Subject: Bare frame for our rental FPV quadcopters

Hello,

We rent freestyle quadcopters, flown by live video, to clubs and flying schools. Learners crash them daily. We need a bare frame, delivered as a kit with its screws, 3,000 a year. We fit everything else ourselves.

Our spares fix these points: 230 mm motor diagonal, 5 inch propellers, and motors on four M3 screws on a 16 to 19 mm circle, with a 7 mm shaft clip underneath. Two stacked boards, 20 mm high, use M3 screws on a 30.5 mm square. The pilot's camera is 28 mm wide, with M2 screws on its pivot and 6.2 mm above and below it. Its lens is 14 mm across, reaches 15 mm ahead of the pivot and must tilt up by 40 degrees. The aerial has an SMA socket for a 6.5 mm hole or a two-hole flange at 12.2 mm.

Each motor pulls 12 N, and may move no more than 1 mm at full throttle or the flight controller starts to hunt. A 220 g battery rides on top and weighs 16 N at full throttle. Many customers add an action camera of up to 150 g. It pulls 11 N in flight and 150 N forward when a crash stops it. We make its holder to suit whatever seat you provide. The outer end beyond any motor should survive 100 N, up or down.

The bare frame should weigh no more than 130 g. It slides into a case slot 240 mm wide and 60 mm high. It will land in wet grass and grit.

Repairs happen on a field table. Our crews carry a 2 mm hex key and no spanners. They should replace only what broke, within ten minutes, from a small box of spares.

We are aiming for 40 euros a kit. How you make it is up to you.

Regards,
Fleet manager

---

## What the crashes and propellers ask

Three loads size the frame: 12 N of thrust at each motor, 100 N at the outer end beyond a motor, and 150 N forward on the action camera. The stiffness limit of 1 mm matters as much as strength. The repair rule means that the pieces most likely to break must come out alone, with one key.

The propellers set the plan. A 5 inch disc has a radius of 63.5 mm. I keep it clear of the body in plan, because motor heights differ and blades flex.

| Choice | Option | At the brief's limits | Result |
|---|---|---|---|
| Arms | One cross-shaped plate | Blank of 215 x 182 mm, about 39,100 mm²; one broken arm scraps it | Loses on cost and repair |
| Arms | Moulded glass-filled nylon, about 8 GPa | 6.4 mm thick for 1 mm of movement; 100 N then gives about 140 MPa, too near its strength when damp | Loses |
| Arms | Four separate flat arms | Four blanks of 137 x 23 mm, about 12,600 mm² | Chosen |
| Plan of the X | Square, 45° | Discs overlap the top plate by 2.6 mm | Loses |
| Plan of the X | 60° from the long axis | Motors 115 mm apart fore and aft; 127 mm discs collide | Loses |
| Plan of the X | 51.2° | 17 mm between discs, 3.2 mm to the top plate | Chosen |
| Arm fixing | Loose nuts | Need a spanner | Loses |
| Arm fixing | One tapped plate as the common nut | 2 mm key only | Chosen |

## An arm that can be swapped at any corner

The arm is 4 mm thick, 14 mm wide near the motor and about 15 mm at the root. One outline serves all four corners, because it is turned over for the other hand. That keeps the spares box small and serves the price.

The weakest section is at the outer root screw, 85.3 mm from the motor axis. Less the 3.2 mm hole and the chamfers, its section modulus is about 31 mm³.

- **Thrust:** 12 × 85.3 / 31 gives about 33 MPa. With 55 GPa sheet the arm bends 0.6 mm.
- **Knock:** the tip lies 109 mm from that screw. 100 × 109 / 31 gives about 350 MPa, against 550 MPa along the fibres. A peak of 1.6 times at the hole's edge would use that up, so the notched strength must be worked out before release. If it falls short, the root must be wider.
- **3 mm sheet:** the same knock would give about 630 MPa and break it.

Aluminium also loses. At 3.1 mm it would be stiff enough, but the knock would give nearly 590 MPa, above the yield of 7075. At 4 mm it weighs about 1.9 times as much as carbon.

The tip reaches 23.7 mm past the motor axis, so an end-on hit meets the arm before a 28 mm motor. The case slot leaves room for this. Slots take M3 motor screws on circles from 16 to 19 mm, and an 8 mm hole clears the shaft clip.

## The sandwich in the middle

From below, the stack is bottom plate 2 mm, arms 4 mm, clamp plate 2 mm and brace 2 mm. That makes 10 mm, so M3 x 10 screws end flush with the brace. Two screws hold each arm, 21.4 mm apart. The mitred roots lie 0.3 mm apart.

A 100 N knock puts 100 × (109 + 21.4) / 21.4, about 610 N, on the outer screw. Tightening to 0.6 N·m gives 0.6 / (0.2 × 0.003), or 1 kN. About 1.5 mm of full thread in 7075 should strip near 3.5 kN, so I set 0.6 N·m as the limit, which keeps a margin of about three.

The brace also carries the four board threads on the 30.5 mm square. Thirty-millimetre standoffs leave 30 − 4 − 2 − 2 = 22 mm above it for the boards.

## Two cameras on one pair of plates

Two upright side plates stand 28 mm apart and hold the pilot's camera. Its pivot is 14.5 mm above the floor, in a 2.2 mm hole. A 3.3 mm hole would leave the 3.8 mm head of an M2 screw only 0.25 mm to bear on, and so call for a washer. Curved slots of 6.2 mm radius let screws above and below the pivot swing through 52°. The lens meets the top plate when 15 sin t + 7 cos t = 15.5, at about 44°.

Each side plate continues through the top plate as an ear, and a cross standoff ties the ears together. This is the action camera's seat. A separate mast would need brackets and screws on a 2 mm deck.

In the crash each ear takes 75 N, 16.5 mm above its shoulder. The neck, 19.3 x 2 mm, sees about 10 MPa. The thinner place is the 3 mm rib above the ear's window, which runs at an angle to the fibres.

The side plates need no screws to the decks. They are 30.1 mm tall between decks that the standoffs hold 30 mm apart, so the deck screws nip them. A strip on each side doubles the top plate along the ear's slot.

## Pieces and how they are made

| Piece | Material | Process | What it asks of the shape |
|---|---|---|---|
| Arms | Carbon and epoxy sheet, 4 mm | Routed | Both faces chamfered 0.4 mm |
| Bottom, top, clamp and side plates, ear strips | Carbon and epoxy sheet, 2 mm | Routed | Round inside corners; reliefs at tabs and their slots |
| Brace | Aluminium 7075-T6, 2 mm | Milled, tapped, anodised | All work from one side |
| Eight standoffs, one cross standoff | Aluminium 6061-T6 | Turned, tapped, anodised | Round, same section |
| Battery pad | CR rubber, 2 mm | Die cut | One flat outline with windows |
| 14 M3 x 8, 12 M3 x 10 | Steel 12.9, black nickel | Bought | 2 mm sockets |

At 3,000 frames a year, routing needs no moulds. A laser would harm the resin. Anodising keeps bare aluminium off the carbon, which would corrode it in the wet.

The parts list names the carbon sheet for all six kinds of carbon piece, with the fibres along each arm. Every figure here is for that sheet. A set cut from phenolic laminate would check fit and assembly only. At about 7 GPa its arms would bend some 4.6 mm under thrust, so it must not fly.

## Wires, battery and aerial

Motor wires are taped along the arms, whose chamfered edges spare the insulation, and enter through the open sides. The battery lies on the pad, strapped to the top plate. The tail takes either kind of SMA socket.

With 16 N midway between posts 58.5 mm apart, the moment is 234 N·mm. About 17 mm of width remains beside the windows, giving some 21 MPa.

## Building and repairing it

1. Lay the arms, clamp plate and brace on the bottom plate. Drive the eight arm screws from below.
2. Stand the side plates in their slots and screw on the standoffs.
3. Slide the top plate down the ears with its tail raised, then the strips. Drive the eight top screws.
4. Fit the cross standoff and stick on the pad.

An arm slides out after two screws, or three if a board screw runs through it.

## Check against the brief

| Target | Verdict |
|---|---|
| 230 mm diagonal, 5 inch propellers | Met; 3.2 mm to the top plate in plan |
| Motor, board and aerial patterns | Met |
| 20 mm board height | Met, 22 mm; the battery strap must fit in the 2 mm left |
| Camera 28 mm wide, 40° tilt | Met, about 44° with the stated lens |
| 240 mm wide, 60 mm high | Met, 215 and 54 mm |
| 130 g | Met on paper; the pieces sum to about 120 g with carbon sheet of 1.5 g/cm³, or 126 g at 1.6, so weigh the first set |
| 1 mm at full thrust | Arm alone 0.6 mm; clamped root to be tested |
| 100 N beyond a motor | Not shown yet: arm about 350 of 550 MPa without the hole's notch; joint to be tested |
| Battery, 16 N | Plate about 21 MPa; strap to be tested |
| Action camera, 11 and 150 N | Neck about 10 MPa with the pull at the standoff; the camera's centre sits higher, so ear rib and holder to be tested; the holder must also bear on the ears, or it can turn on the round standoff |
| Wet grass and grit | To be tested; the steel screws touch carbon, and if they rust where the nickel wears, they must be stainless |
| 2 mm key only | All 26 screws take it; a round standoff may turn with its screw, to be tested; if it does, it needs a knurl for the fingers |
| Ten-minute repair | To be tested, also on the bottom plate, which 16 screws hold besides any board screws |
| 40 euros | Not costed; flat routed sheet, small blanks and one arm outline serve it, but quotes must settle it |

Three weak spots stay open:

- The brace threads are short. If repeated repairs wear them out, the brace must be 3 mm thick, with longer screws and 21 mm left for the boards and the strap.
- The top plate keeps only 2.9 mm between an ear slot and the nose screw's hole. If the 150 N test cracks it, the nose posts must move forward.
- A lens longer than the stated one tilts less.

design.py (build123d, millimetres) builds the pieces and their assembly, and ends with product, the parts list, where each made piece names the folder of its shop programs. Its other words: bodies: what moves as one, the first standing still; joins: how the copies of a body hold; joints: a tree, each at 0 in the pose drawn; order: each copy with the way it comes from, and how far; carries: the load of its use; yearly: how many are made in a year; spec: the ratings, loads, sizes and flows of such a product.

FILE: design.py
"""Carbon frame of a 5 inch freestyle FPV quadcopter, as the kit is sold: without motors, boards or cameras."""

import math

from build123d import *


# The nose points to -x. An outline is a list of corners (x, y, radius); a *_HALF is mirrored about the long axis.
# The plates are cut from CARBON_SHEET, 55 GPa and 550 MPa or more along the fibres; x runs along an arm, or along the body.
CARBON_SHEET = "carbon and epoxy, T300 3K plain weave, all plies 0/90, fibres along X"
POST_ALLOY = "aluminium 6061-T6"
BRACE_ALLOY = "aluminium 7075-T6"
PAD_RUBBER = "rubber CR"
PLATE_T = 2
PLATE_CHAMFER = 0.3  # on the outlines; it also leads tabs and ears into their slots
ARM_T = 4
BRACE_T = 2
PAD_T = 2

# Screws: ISO 7380 M3 button heads
THREAD_D = 3
THREAD_PITCH = 0.5
HEAD_D = 5.7
HEAD_H = 1.65
HEAD_RIM = 0.25
HEAD_TOP_D = 2.6
SOCKET_AF = 2
SOCKET_DEPTH = 1.1
TIP_CHAMFER = 0.35
SHORT_SCREW = 8
LONG_SCREW = 10
SCREW_HOLE = 3.2  # ISO 273, fine series
THREAD_MOUTH = 3.5

# Standoffs
POST_L = 30
POST_D = 6
POST_WAIST_D = 5
POST_END_L = 6.5
POST_TAPER_L = 2
POST_CHAMFER = 0.2
POST_THREAD_L = 7
TAP_DRILL = THREAD_D - THREAD_PITCH  # the core hole runs right through
NOSE_POST, FRONT_POST, REAR_POST, TAIL_POST = POSTS = [(-59.5, 19.5), (-29, 15), (29.5, 15), (64.5, 10)]

# Levels: the frame stands on the heads of its lower screws
BOTTOM_Z = HEAD_H
FLOOR_Z = BOTTOM_Z + PLATE_T
CLAMP_Z = FLOOR_Z + ARM_T
BRACE_Z = CLAMP_Z + PLATE_T
TOP_Z = FLOOR_Z + POST_L
DECK_Z = TOP_Z + PLATE_T
STRIP_TOP_Z = DECK_Z + PLATE_T

# Arm roots
DIAGONAL = 230
ARM_ANGLE = 51.2  # from the long axis
INNER_SCREW = (5.1, 6.5)
OUTER_SCREW = (18.1, 23.5)
STACK = 30.5  # flight controller pattern, 30.5 x 30.5 M3
STACK_SCREW = (STACK / 2, STACK / 2)
ROOT_HOLES = [INNER_SCREW, STACK_SCREW, OUTER_SCREW]  # all three run through the whole sandwich

# Arm: the motor's axis is its origin, x runs outward, the hook is at +y
ARM_L = DIAGONAL / 2
ARM_W = 14
ARM_ROOT_W = 15.5
ARM_CHAMFER = 0.4
ROOT_GAP = 0.3  # between the mitres of neighbouring roots
ROOT_TIP_R = 4
ROOT_CORNER_R = 1
PAD_FLANK = [(-17.3, ARM_W / 2, 18), (-10.2, 11.2, 1.5), (-4.6, 11.2, 1.5), (-2.1, 8.5, 1.2), (2.2, 8.5, 1.2), (5.1, 11.5, 1.5)]
HOOK = [(19.1, 9.1, 1.2), (24.3, 0.4, 0.8), (14.3, 0.4, 1.2), (10.7, -10.4, 1.2)]
HOOK_WINDOW = [(9.3, 3.1, 1.1), (20.3, 3.1, 1.1), (18.1, 6.5, 1.1), (13.7, 7.3, 1.5)]
MOTOR_BORE = 8
MOTOR_CIRCLES = (16, 19)  # M3 motor bases 16 x 16 and 16 x 19
MOTOR_SLOT_W = SCREW_HOLE

# Camera bay
BAY_W = 28  # standard 28 mm FPV camera
CHEEK_Y = (BAY_W + PLATE_T) / 2
TAB_PLAY = 0.1  # of a tab in its slot, along and across
TAB_SLOT_W = PLATE_T + TAB_PLAY
TAB_H = PLATE_T - 0.1
TAB_R = 0.5  # leads a tab into its slot
RELIEF_D = 1.7  # at a tab's root and at a slot's ends, so that flat faces bear
FLOOR_TABS = [(-70, -64), (-46.5, -38.5)]
NECK = (-56.5, -37.2)  # of the ear, where it passes through the top plate
NECK_R = 3  # where the neck begins to taper
NIP = 0.1  # a side plate is this much taller than the standoffs, so that the decks' screws clamp it

# Bottom plate
BOTTOM_HALF = [
    (-79.5, 0, 1.5), (-74.4, 10.5, 1.2), (-76.7, 14.2, 1), (-73.8, 19, 1), (-66, 19, 2), (-61.8, 23.2, 2), (-57, 23.2, 2),
    (-52.7, 18.6, 2), (-30.5, 18.6, 4),
    (-21.5, 29.8, 2),  # under the arm
    (-13.3, 29.8, 1), (-5, 19.8, 3), (5, 19.8, 3), (13.3, 29.8, 1),
    (21.5, 29.8, 2), (29, 19.8, 2),  # under the arm
    (33, 19.3, 2), (35.5, 15.5, 2), (60.3, 12.8, 2), (62.7, 14.6, 1.5), (67.2, 13.6, 1.5), (69.4, 7.3, 1.5), (63.5, 4.8, 2)]
CHEVRON_HALF = [(-73, 0, 1), (-66.5, 6.6, 1.5), (-53.8, 8.9, 0.8), (-61.2, 0, 0.8)]
DIAMOND_HALF = [(-55.6, 0, 0.8), (-50.8, 5.1, 0.8), (-38.8, 0, 0.8)]
BAY_HOLE_X = -30.3
BAY_HOLE_D = 2.5
REAR_WINDOWS = [[(18.3, 1.6, 0.8), (34.5, 1.6, 1), (40, 8.5, 0.8), (31.5, 8.5, 1.5)],
                [(38.8, 1.6, 0.8), (54.3, 1.6, 1), (54.3, 3.8, 1), (44.3, 8.7, 1)]]
TIE_SLOT_AT = (58.5, 6.3)
TIE_SLOT = (3, 2)

# Clamp plate: a quarter, from the long axis to the cross axis
CLAMP_QUARTER = [(11.5, 0, 14), (15.5, 9.5, 20), (23.8, 19.5, 8), (23.8, 28.8, 5.2), (13.7, 28.8, 5.2), (5.5, 17.5, 8)]

# Brace: a flat tapped plate, the nut of the arm screws
BRACE_BOSS_D = 7.2
BRACE_INNER_BOSS_D = 6.2
BRACE_END_SCOOP = (18.9, 12.3)  # x of its centre, radius
BRACE_SIDE_SCOOP = (23, 14.8)  # y of its centre, radius
BRACE_BLEND_R = 2
BRACE_WINDOW = (5.5, 8, 2.5)
BRACE_CHAMFER = 0.25

# Top plate
TOP_HALF = [
    (-56.8, 0, 20), (-58, 8.6, 1.5), (-70.2, 11.8, 0.8), (-67.8, 19, 2), (-61.8, 23.8, 2), (-56.3, 23.8, 2), (-52.5, 20.3, 2),
    (-36, 18.6, 2), (-33.5, 19.8, 2), (-26.3, 19.8, 2), (-22.5, 16.5, 2), (22.5, 16.5, 2), (26, 19, 2), (32, 19, 2),
    (36.8, 12.4, 2), (55, 10.8, 2), (59.3, 14.5, 1.5), (66.7, 13.4, 1.5), (69.8, 6.4, 1), (66.2, 4, 1.5)]
DECK_WINDOWS = [[(-20.2, 12, 0.8), (-16.8, 1.9, 0.8), (-5.6, 1.9, 0.8)],
                [(-9.5, 10.8, 0.8), (2, 2.8, 1), (13.6, 10.8, 0.8)],
                [(9.8, 1.9, 0.8), (21, 1.9, 0.8), (24, 12.1, 0.8)]]
LEAD_WINDOW_HALF = [(29.3, 0, 1.2), (34.7, 6.3, 1.2), (48.9, 5, 1.2), (47.3, 0, 2)]
STRAP_SLOT_X = -31
STRAP_SLOT = (13.5, 2.8)
GILL_AT = (-39.2, 5.4)
GILL = (7.6, 2)
GILL_ANGLE = 120
GILL_PITCH = 6.3
GILLS = 3
AERIAL_X = 59.5
AERIAL_D = 6.5  # SMA bulkhead socket
AERIAL_SCREWS = 12.2  # SMA two-hole flange
TAIL_HOLE_AT = (52.8, 4)
TAIL_HOLE_D = 2

# Battery pad
PAD_HALF = [(-23.7, 15.6, 0.5), (25.8, 15.6, 0.8), (26.6, 10.4, 3.5), (31.3, 10.4, 2), (33, 11.9, 1), (50.6, 10.4, 1.5)]

# Side plate, in one piece with its ear; x as in the frame, y up from the floor of the bay
SOLE = -NIP / 2
SHOULDER = POST_L + NIP / 2
SHOULDER_X = (-68, -33)
SIDE_OUTLINE = [
    (-74.7, SOLE, 0.5), (-60.4, SOLE, 0.5), (-58.7, 4.4, 1.5), (-53, 6.3, 1.5), (-48.8, 3.8, 1.5), (FLOOR_TABS[1][0], SOLE, 0),
    (-33, SOLE, 0.5), (-35, 7.3, 1), (-37.8, 10.3, 1.5), (-37.8, 20, 1.5), (-34.5, 24, 1), (SHOULDER_X[1], SHOULDER, 0.5),
    (SHOULDER_X[0], SHOULDER, 0.5), (-66, 25, 1), (-62.7, 23, 1), (-64.5, 12.4, 1), (-71, 10.4, 1)]
CAMERA_PIVOT = (-49.2, 14.5)
CAMERA_PIVOT_D = 2.2  # the head of an M2 screw bears here without a washer
CAMERA_SLOT_W = 2.2  # M2 camera screws
CAMERA_SLOTS = [(6.2, 40, 52), (6.2, 220, 52), (8.8, -25, 50)]  # radius, start angle, sweep
EAR_BLADE = [(-39.3, 37.4, 1), (-63.3, 50.6, 1), (-67.3, 48.7, 1), (-66.3, 43, 1), (-56, 34, 1)]
EAR_WINDOW = [(-57.6, 44, 0.8), (-56, 40, 0.8), (-46, 35, 0.8), (-43.6, 36.2, 0.8)]
CROSS_AT = (-63, 46.5)

# Ear strip: doubles the top plate along its slot and steadies the ear
STRIP_SLOT = (-57.6, -36.3)  # longer than the neck, so that the strip slides down the sloping ear
STRIP_OUTLINE = [(-64, 11.3, 2), (-58, 10.2, 6), (-24.2, 10.2, 4.7), (-24.2, 19.8, 4.7), (-33.5, 19.8, 2), (-36, 18.6, 2),
                 (-52.5, 20.3, 2), (-56.3, 23.8, 2), (-61.3, 23.8, 2), (-64, 21, 2)]

SIDES = (-1, 1)


def flipped(corners):
    """The same corners on the other side of the long axis, in the opposite order."""
    return [(x, -y, *rest) for x, y, *rest in reversed(corners)]


def whole(half):
    return half + flipped([corner for corner in half if corner[1]])


def pairs(*points):
    return [(x, side * y) for x, y in points for side in SIDES]


def fours(*points):
    return [(end * x, y) for x, y in pairs(*points) for end in SIDES]


def on_arm(x, y):
    """A point of the frame in the coordinates of the arm that lies over it."""
    point = Vector(x, y).rotate(Axis.Z, -ARM_ANGLE)
    return point.X - ARM_L, -point.Y


def shape(corners):
    """A polygon whose corners each have their own radius."""
    with BuildSketch() as sketch:
        turning = sum(a[0] * b[1] - a[1] * b[0] for a, b in zip(corners, corners[1:] + corners[:1]))
        Polygon(*[corner[:2] for corner in (corners if turning > 0 else corners[::-1])], align=None)
        for x, y, radius in corners:
            if radius:
                fillet(sketch.vertices().sort_by_distance((x, y, 0))[0], radius)
    return sketch.sketch


def tab_slots(start, end):
    """A slot under each side plate for a tab from start to end. A cross cut at each end squares it for the tab's end face."""
    middle, reach = (start + end) / 2, (end - start + TAB_PLAY - RELIEF_D) / 2
    with BuildSketch() as sketch:
        with Locations(*pairs((middle, CHEEK_Y))):
            Rectangle(2 * reach, TAB_SLOT_W)
        with Locations(*pairs((middle - reach, CHEEK_Y), (middle + reach, CHEEK_Y))):
            SlotCenterToCenter(PLATE_T - 2 * PLATE_CHAMFER, RELIEF_D, rotation=90)
    return sketch.sketch


def deck_window_corners():
    """The windows that the top plate and the battery pad share."""
    return [*DECK_WINDOWS, *map(flipped, DECK_WINDOWS), whole(LEAD_WINDOW_HALF)]


def deck_windows():
    with BuildSketch() as sketch:
        add([shape(window) for window in deck_window_corners()])
    return sketch.sketch


def make_arm():
    mitre, angle = ROOT_GAP / 2, math.radians(ARM_ANGLE)
    root = [(*on_arm(mitre, ARM_ROOT_W / 2 / math.cos(angle)), ROOT_CORNER_R),
            (*on_arm(mitre, mitre), ROOT_TIP_R),
            (*on_arm(ARM_ROOT_W / 2 / math.sin(angle), mitre), ROOT_CORNER_R)]
    with BuildPart() as arm:
        extrude(shape(root + PAD_FLANK + HOOK + flipped(PAD_FLANK)), ARM_T)
        chamfer(arm.edges().filter_by(Plane.XY), ARM_CHAMFER)
        with BuildSketch():
            Circle(MOTOR_BORE / 2)
            with PolarLocations(sum(MOTOR_CIRCLES) / 4, 4, start_angle=45):
                SlotCenterToCenter((MOTOR_CIRCLES[1] - MOTOR_CIRCLES[0]) / 2, MOTOR_SLOT_W)
            add(shape(HOOK_WINDOW))
        extrude(amount=ARM_T, mode=Mode.SUBTRACT)
        with Locations(*[on_arm(*hole) for hole in ROOT_HOLES]):
            Hole(SCREW_HOLE / 2)
    return arm.part


def make_bottom_plate():
    with BuildPart() as plate:
        extrude(shape(whole(BOTTOM_HALF)), PLATE_T)
        chamfer(plate.edges().group_by(Axis.Z)[-1], PLATE_CHAMFER)
        with BuildSketch():
            add(shape(whole(CHEVRON_HALF)))
            add(shape(whole(DIAMOND_HALF)))
            for window in REAR_WINDOWS:
                add(shape(window))
                add(shape(flipped(window)))
            with Locations(*pairs(TIE_SLOT_AT)):
                SlotOverall(*TIE_SLOT)
            for tab in FLOOR_TABS:
                add(tab_slots(*tab))
        extrude(amount=PLATE_T, mode=Mode.SUBTRACT)
        with Locations(*pairs(*POSTS), *fours(*ROOT_HOLES)):
            Hole(SCREW_HOLE / 2)
        with Locations((BAY_HOLE_X, 0)):
            Hole(BAY_HOLE_D / 2)
    return plate.part


def make_clamp_plate():
    half = CLAMP_QUARTER + [(-x, y, radius) for x, y, radius in reversed(CLAMP_QUARTER)]
    with BuildPart() as plate:
        extrude(shape(whole(half)), PLATE_T)
        chamfer(plate.edges().group_by(Axis.Z)[-1], PLATE_CHAMFER)
        with Locations(*fours(*ROOT_HOLES)):
            Hole(SCREW_HOLE / 2)
    return plate.part


def make_brace():
    with BuildPart() as brace:
        with BuildSketch() as plan:
            Rectangle(STACK, STACK)
            with Locations(*pairs((0, (STACK_SCREW[1] + OUTER_SCREW[1]) / 2))):
                Rectangle(2 * OUTER_SCREW[0], OUTER_SCREW[1] - STACK_SCREW[1])
            with Locations(*pairs((0, BRACE_SIDE_SCOOP[0]))):
                Circle(BRACE_SIDE_SCOOP[1], mode=Mode.SUBTRACT)
            with Locations(*fours(INNER_SCREW)):
                Circle(BRACE_INNER_BOSS_D / 2)
            with Locations(*[(end * BRACE_END_SCOOP[0], 0) for end in SIDES]):
                Circle(BRACE_END_SCOOP[1], mode=Mode.SUBTRACT)
            with Locations(*fours(STACK_SCREW, OUTER_SCREW)):
                Circle(BRACE_BOSS_D / 2)
            fillet(plan.vertices(), BRACE_BLEND_R)
            RectangleRounded(*BRACE_WINDOW, mode=Mode.SUBTRACT)
        extrude(amount=BRACE_T)
        chamfer(brace.edges().group_by(Axis.Z)[-1], BRACE_CHAMFER)
        with Locations(*[(x, y, BRACE_T) for x, y in fours(*ROOT_HOLES)]):
            CounterSinkHole(THREAD_D / 2, THREAD_MOUTH / 2, counter_sink_angle=90)
    return brace.part


def make_top_plate():
    with BuildPart() as plate:
        extrude(shape(whole(TOP_HALF)), PLATE_T)
        chamfer(plate.edges().group_by(Axis.Z)[-1], PLATE_CHAMFER)
        with BuildSketch():
            add(deck_windows())
            with Locations((STRAP_SLOT_X, 0)):
                SlotOverall(*STRAP_SLOT, rotation=90)
            for side in SIDES:
                with Locations(*[(GILL_AT[0] - k * GILL_PITCH, side * GILL_AT[1]) for k in range(GILLS)]):
                    SlotOverall(*GILL, rotation=side * GILL_ANGLE)
            add(tab_slots(*NECK))
        extrude(amount=PLATE_T, mode=Mode.SUBTRACT)
        with Locations(*pairs(*POSTS, (AERIAL_X, AERIAL_SCREWS / 2))):
            Hole(SCREW_HOLE / 2)
        with Locations((AERIAL_X, 0)):
            Hole(AERIAL_D / 2)
        with Locations(*pairs(TAIL_HOLE_AT)):
            Hole(TAIL_HOLE_D / 2)
    return plate.part


def make_side_plate():
    (front, back), deck = NECK, POST_L + PLATE_T
    with BuildPart() as plate:
        with BuildSketch():
            add(shape(SIDE_OUTLINE))
            add(shape([(front, deck, NECK_R), (front, SHOULDER, 0), (back, SHOULDER, 0), (back, deck, NECK_R), *EAR_BLADE]))
            for start, end in FLOOR_TABS:
                add(shape([(start, SOLE, 0), (end, SOLE, 0), (end, -TAB_H, TAB_R), (start, -TAB_H, TAB_R)]))
            with Locations((FLOOR_TABS[0][0] - RELIEF_D / 2, SOLE), *[(end + RELIEF_D / 2, SOLE) for _, end in FLOOR_TABS],
                           (front - RELIEF_D / 2, SHOULDER), (back + RELIEF_D / 2, SHOULDER)):
                Circle(RELIEF_D / 2, mode=Mode.SUBTRACT)
        extrude(amount=PLATE_T)
        chamfer(plate.edges().filter_by(Plane.XY), PLATE_CHAMFER)
        with BuildSketch():
            for radius, start, sweep in CAMERA_SLOTS:
                with BuildLine(mode=Mode.PRIVATE):
                    arc = CenterArc(CAMERA_PIVOT, radius, start, sweep)
                SlotArc(arc, CAMERA_SLOT_W)
            add(shape(EAR_WINDOW))
        extrude(amount=PLATE_T, mode=Mode.SUBTRACT)
        with Locations(CAMERA_PIVOT):
            Hole(CAMERA_PIVOT_D / 2)
        with Locations(CROSS_AT):
            Hole(SCREW_HOLE / 2)
    return plate.part


def make_ear_strip():
    start, end = STRIP_SLOT
    with BuildPart() as strip:
        extrude(shape(STRIP_OUTLINE), PLATE_T)
        chamfer(strip.edges().filter_by(Plane.XY), PLATE_CHAMFER)
        with BuildSketch():
            with Locations(((start + end) / 2, CHEEK_Y)):
                SlotOverall(end - start, TAB_SLOT_W)
        extrude(amount=PLATE_T, mode=Mode.SUBTRACT)
        with Locations(NOSE_POST, FRONT_POST):
            Hole(SCREW_HOLE / 2)
    return strip.part


def make_battery_pad():
    with BuildPart() as pad:
        extrude(shape(whole(PAD_HALF)), PAD_T)
        extrude(deck_windows(), PAD_T, mode=Mode.SUBTRACT)
    return pad.part


def standoff(length):
    """A waisted standoff with an M3 thread in each end."""
    rim, waist, mouth, thread, core = POST_D / 2, POST_WAIST_D / 2, THREAD_MOUTH / 2, THREAD_D / 2, TAP_DRILL / 2
    end = [(core, POST_THREAD_L), (thread, POST_THREAD_L), (thread, mouth - thread), (mouth, 0), (rim - POST_CHAMFER, 0),
           (rim, POST_CHAMFER), (rim, POST_END_L), (waist, POST_END_L + POST_TAPER_L)]
    with BuildPart() as post:
        with BuildSketch(Plane.XZ):
            Polygon(*end, *[(r, length - z) for r, z in reversed(end)], align=None)
        revolve(axis=Axis.Z)
    return post.part


def make_standoff():
    return standoff(POST_L)


def make_cross_standoff():
    return standoff(BAY_W)


def button_screw(length):
    shank = THREAD_D / 2
    with BuildPart() as screw:
        with BuildSketch(Plane.XZ):
            with BuildLine():
                Polyline((HEAD_TOP_D / 2, HEAD_H), (0, HEAD_H), (0, -length), (shank - TIP_CHAMFER, -length),
                         (shank, TIP_CHAMFER - length), (shank, 0), (HEAD_D / 2, 0), (HEAD_D / 2, HEAD_RIM))
                RadiusArc((HEAD_TOP_D / 2, HEAD_H), (HEAD_D / 2, HEAD_RIM), THREAD_D)
            make_face()
        revolve(axis=Axis.Z)
        with BuildSketch(Plane.XY.offset(HEAD_H)):
            RegularPolygon(SOCKET_AF / 2, 6, major_radius=False)
        extrude(amount=-SOCKET_DEPTH, mode=Mode.SUBTRACT)
    return screw.part


def make_short_screw():
    return button_screw(SHORT_SCREW)


def make_long_screw():
    return button_screw(LONG_SCREW)


def arm_place(end, side):
    """One arm serves all four corners: it is turned over for the other hand."""
    heading = math.degrees(math.atan2(side * math.sin(math.radians(ARM_ANGLE)), end * math.cos(math.radians(ARM_ANGLE))))
    over = Pos(0, 0, ARM_T) * Rot(180, 0, 0) if end * side > 0 else Pos()
    return Pos(0, 0, FLOOR_Z) * Rot(0, 0, heading) * Pos(ARM_L, 0) * over


def upright(side):
    return Pos(0, side * CHEEK_Y + PLATE_T / 2, FLOOR_Z) * Rot(90, 0, 0)


ARM_PLACES = [arm_place(end, side) for end in SIDES for side in SIDES]

if __name__ == "__main__":
    arm, side_plate, strip = make_arm(), make_side_plate(), make_ear_strip()
    post, short_screw, long_screw = make_standoff(), make_short_screw(), make_long_screw()
    cross = Pos(CROSS_AT[0], 0, FLOOR_Z + CROSS_AT[1])
    assembly = Compound(children=[
        Pos(0, 0, BOTTOM_Z) * make_bottom_plate(),  # Bottom plate-1
        *[place * arm for place in ARM_PLACES],  # Arm
        Pos(0, 0, CLAMP_Z) * make_clamp_plate(),  # Clamp plate-1
        Pos(0, 0, BRACE_Z) * make_brace(),  # Brace-1
        *[upright(side) * side_plate for side in SIDES],  # Side plate
        *[Pos(x, y, FLOOR_Z) * post for x, y in pairs(*POSTS)],  # Standoff
        Pos(0, 0, TOP_Z) * make_top_plate(),  # Top plate-1
        Pos(0, 0, STRIP_TOP_Z) * Rot(180, 0, 0) * strip,  # Ear strip-1
        Pos(0, 0, DECK_Z) * strip,  # Ear strip-2
        cross * Pos(0, BAY_W / 2) * Rot(90, 0, 0) * make_cross_standoff(),  # Cross standoff-1
        Pos(0, 0, DECK_Z) * make_battery_pad(),  # Battery pad-1
        *[Pos(x, y, BOTTOM_Z) * Rot(180, 0, 0) * long_screw for x, y in fours(INNER_SCREW, OUTER_SCREW)],  # Long screw
        *[Pos(x, y, STRIP_TOP_Z) * long_screw for x, y in pairs(NOSE_POST, FRONT_POST)],  # Long screw
        *[Pos(x, y, BOTTOM_Z) * Rot(180, 0, 0) * short_screw for x, y in pairs(*POSTS)],  # Short screw
        *[Pos(x, y, DECK_Z) * short_screw for x, y in pairs(REAR_POST, TAIL_POST)],  # Short screw
        *[cross * Pos(0, side * (BAY_W / 2 + PLATE_T)) * Rot(-side * 90, 0, 0) * short_screw for side in SIDES],  # Short screw
    ])


def copies(name, first, last):
    return [f"{name}-{k}" for k in range(first, last + 1)]


def carbon(folder):
    return {"folder": folder, "material": CARBON_SHEET, "finish": "#46484a plastic"}  # matt


def red_aluminium(folder, alloy):
    return {"folder": folder, "material": alloy, "finish": "#e8341c anodised"}


def down_the_ears(names, nose_x, z, tilt):
    """A slotted plate slides down the ears with its tail raised by tilt, lands on its nose and is laid flat."""
    slope = math.radians(EAR_WAY)
    return {"put": names, "turn": {"at": [nose_x, 0, z], "axis": [0, -1, 0], "angle": tilt},
            "from": [-math.cos(slope), 0, math.sin(slope)], "travel": 40}


EAR_WAY = 40  # degrees above the deck
UP, DOWN = [0, 0, 1], [0, 0, -1]
THRUST_N = 12  # a 2207 motor with a 5 inch propeller at full throttle
BATTERY_N = 16  # 220 g, at the 7.5 g of full throttle
ACTION_CAMERA_N = 11  # 150 g, likewise
KNOCK_N = 150  # the same camera, stopped at 100 g

product = {
    "name": "FPV freestyle quadcopter frame, 230 mm",
    "yearly": 3000,
    "pieces": {
        "Bottom plate": carbon("bottom_plate"),
        "Arm": carbon("arm"),
        "Clamp plate": carbon("clamp_plate"),
        "Top plate": carbon("top_plate"),
        "Side plate": carbon("side_plate"),
        "Ear strip": carbon("ear_strip"),
        "Brace": red_aluminium("brace", BRACE_ALLOY),
        "Standoff": red_aluminium("standoff", POST_ALLOY),
        "Cross standoff": red_aluminium("cross_standoff", POST_ALLOY),
        "Battery pad": {"folder": "battery_pad", "material": PAD_RUBBER, "finish": "#414852 rubber"},
        # Both screws are of class 12.9, in black nickel, and go in with medium thread locker
        "Short screw": {"bought": f"ISO7380 M3x{SHORT_SCREW}", "material": "steel", "finish": "nickel", "grams": 0.56},
        "Long screw": {"bought": f"ISO7380 M3x{LONG_SCREW}", "material": "steel", "finish": "nickel", "grams": 0.65},
    },
    "bodies": {"frame": []},
    "joins": [["Battery pad-1", "Top plate-1", "glue"]],  # by the pad's own adhesive film
    "joints": [],  # rotors and camera tilt come with the owner's motors and camera: nothing in the kit moves
    "order": [
        {"put": ["Bottom plate-1"]},
        *[{"put": [name], "from": UP, "travel": 10} for name in copies("Arm", 1, 4)],
        {"put": ["Clamp plate-1"], "from": UP, "travel": 10},
        {"put": ["Brace-1"], "from": UP, "travel": 10},
        {"put": copies("Long screw", 1, 8), "from": DOWN, "travel": 15},
        {"put": copies("Side plate", 1, 2), "from": UP, "travel": 15},
        {"put": copies("Standoff", 1, 8), "from": UP, "travel": 35},
        {"put": copies("Short screw", 1, 8), "from": DOWN, "travel": 15},
        down_the_ears(["Top plate-1"], SHOULDER_X[0], TOP_Z, 13),
        down_the_ears(copies("Ear strip", 1, 2), STRIP_OUTLINE[0][0], DECK_Z, 8),
        {"put": copies("Long screw", 9, 12), "from": UP, "travel": 25},
        {"put": copies("Short screw", 9, 12), "from": UP, "travel": 15},
        {"put": ["Cross standoff-1"], "from": UP, "travel": 15},
        {"put": ["Short screw-13"], "from": [0, -1, 0], "travel": 15},
        {"put": ["Short screw-14"], "from": [0, 1, 0], "travel": 15},
        {"put": ["Battery pad-1"], "from": UP, "travel": 25},
    ],
    "carries": [{"on": ["Battery pad-1"], "newtons": BATTERY_N}, {"on": ["Cross standoff-1"], "newtons": ACTION_CAMERA_N}],
    "spec": {
        "grams": 120,
        "mates": [["Brace-1", f"holes {STACK}"]],
        "loads": [*[{"on": f"Arm-{k}", "newtons": THRUST_N, "way": UP, "at": list((place * Pos(0, 0, ARM_T / 2)).position)}
                    for k, place in enumerate(ARM_PLACES, 1)],
                  {"on": "Cross standoff-1", "newtons": KNOCK_N, "way": [-1, 0, 0]}],
    },
}
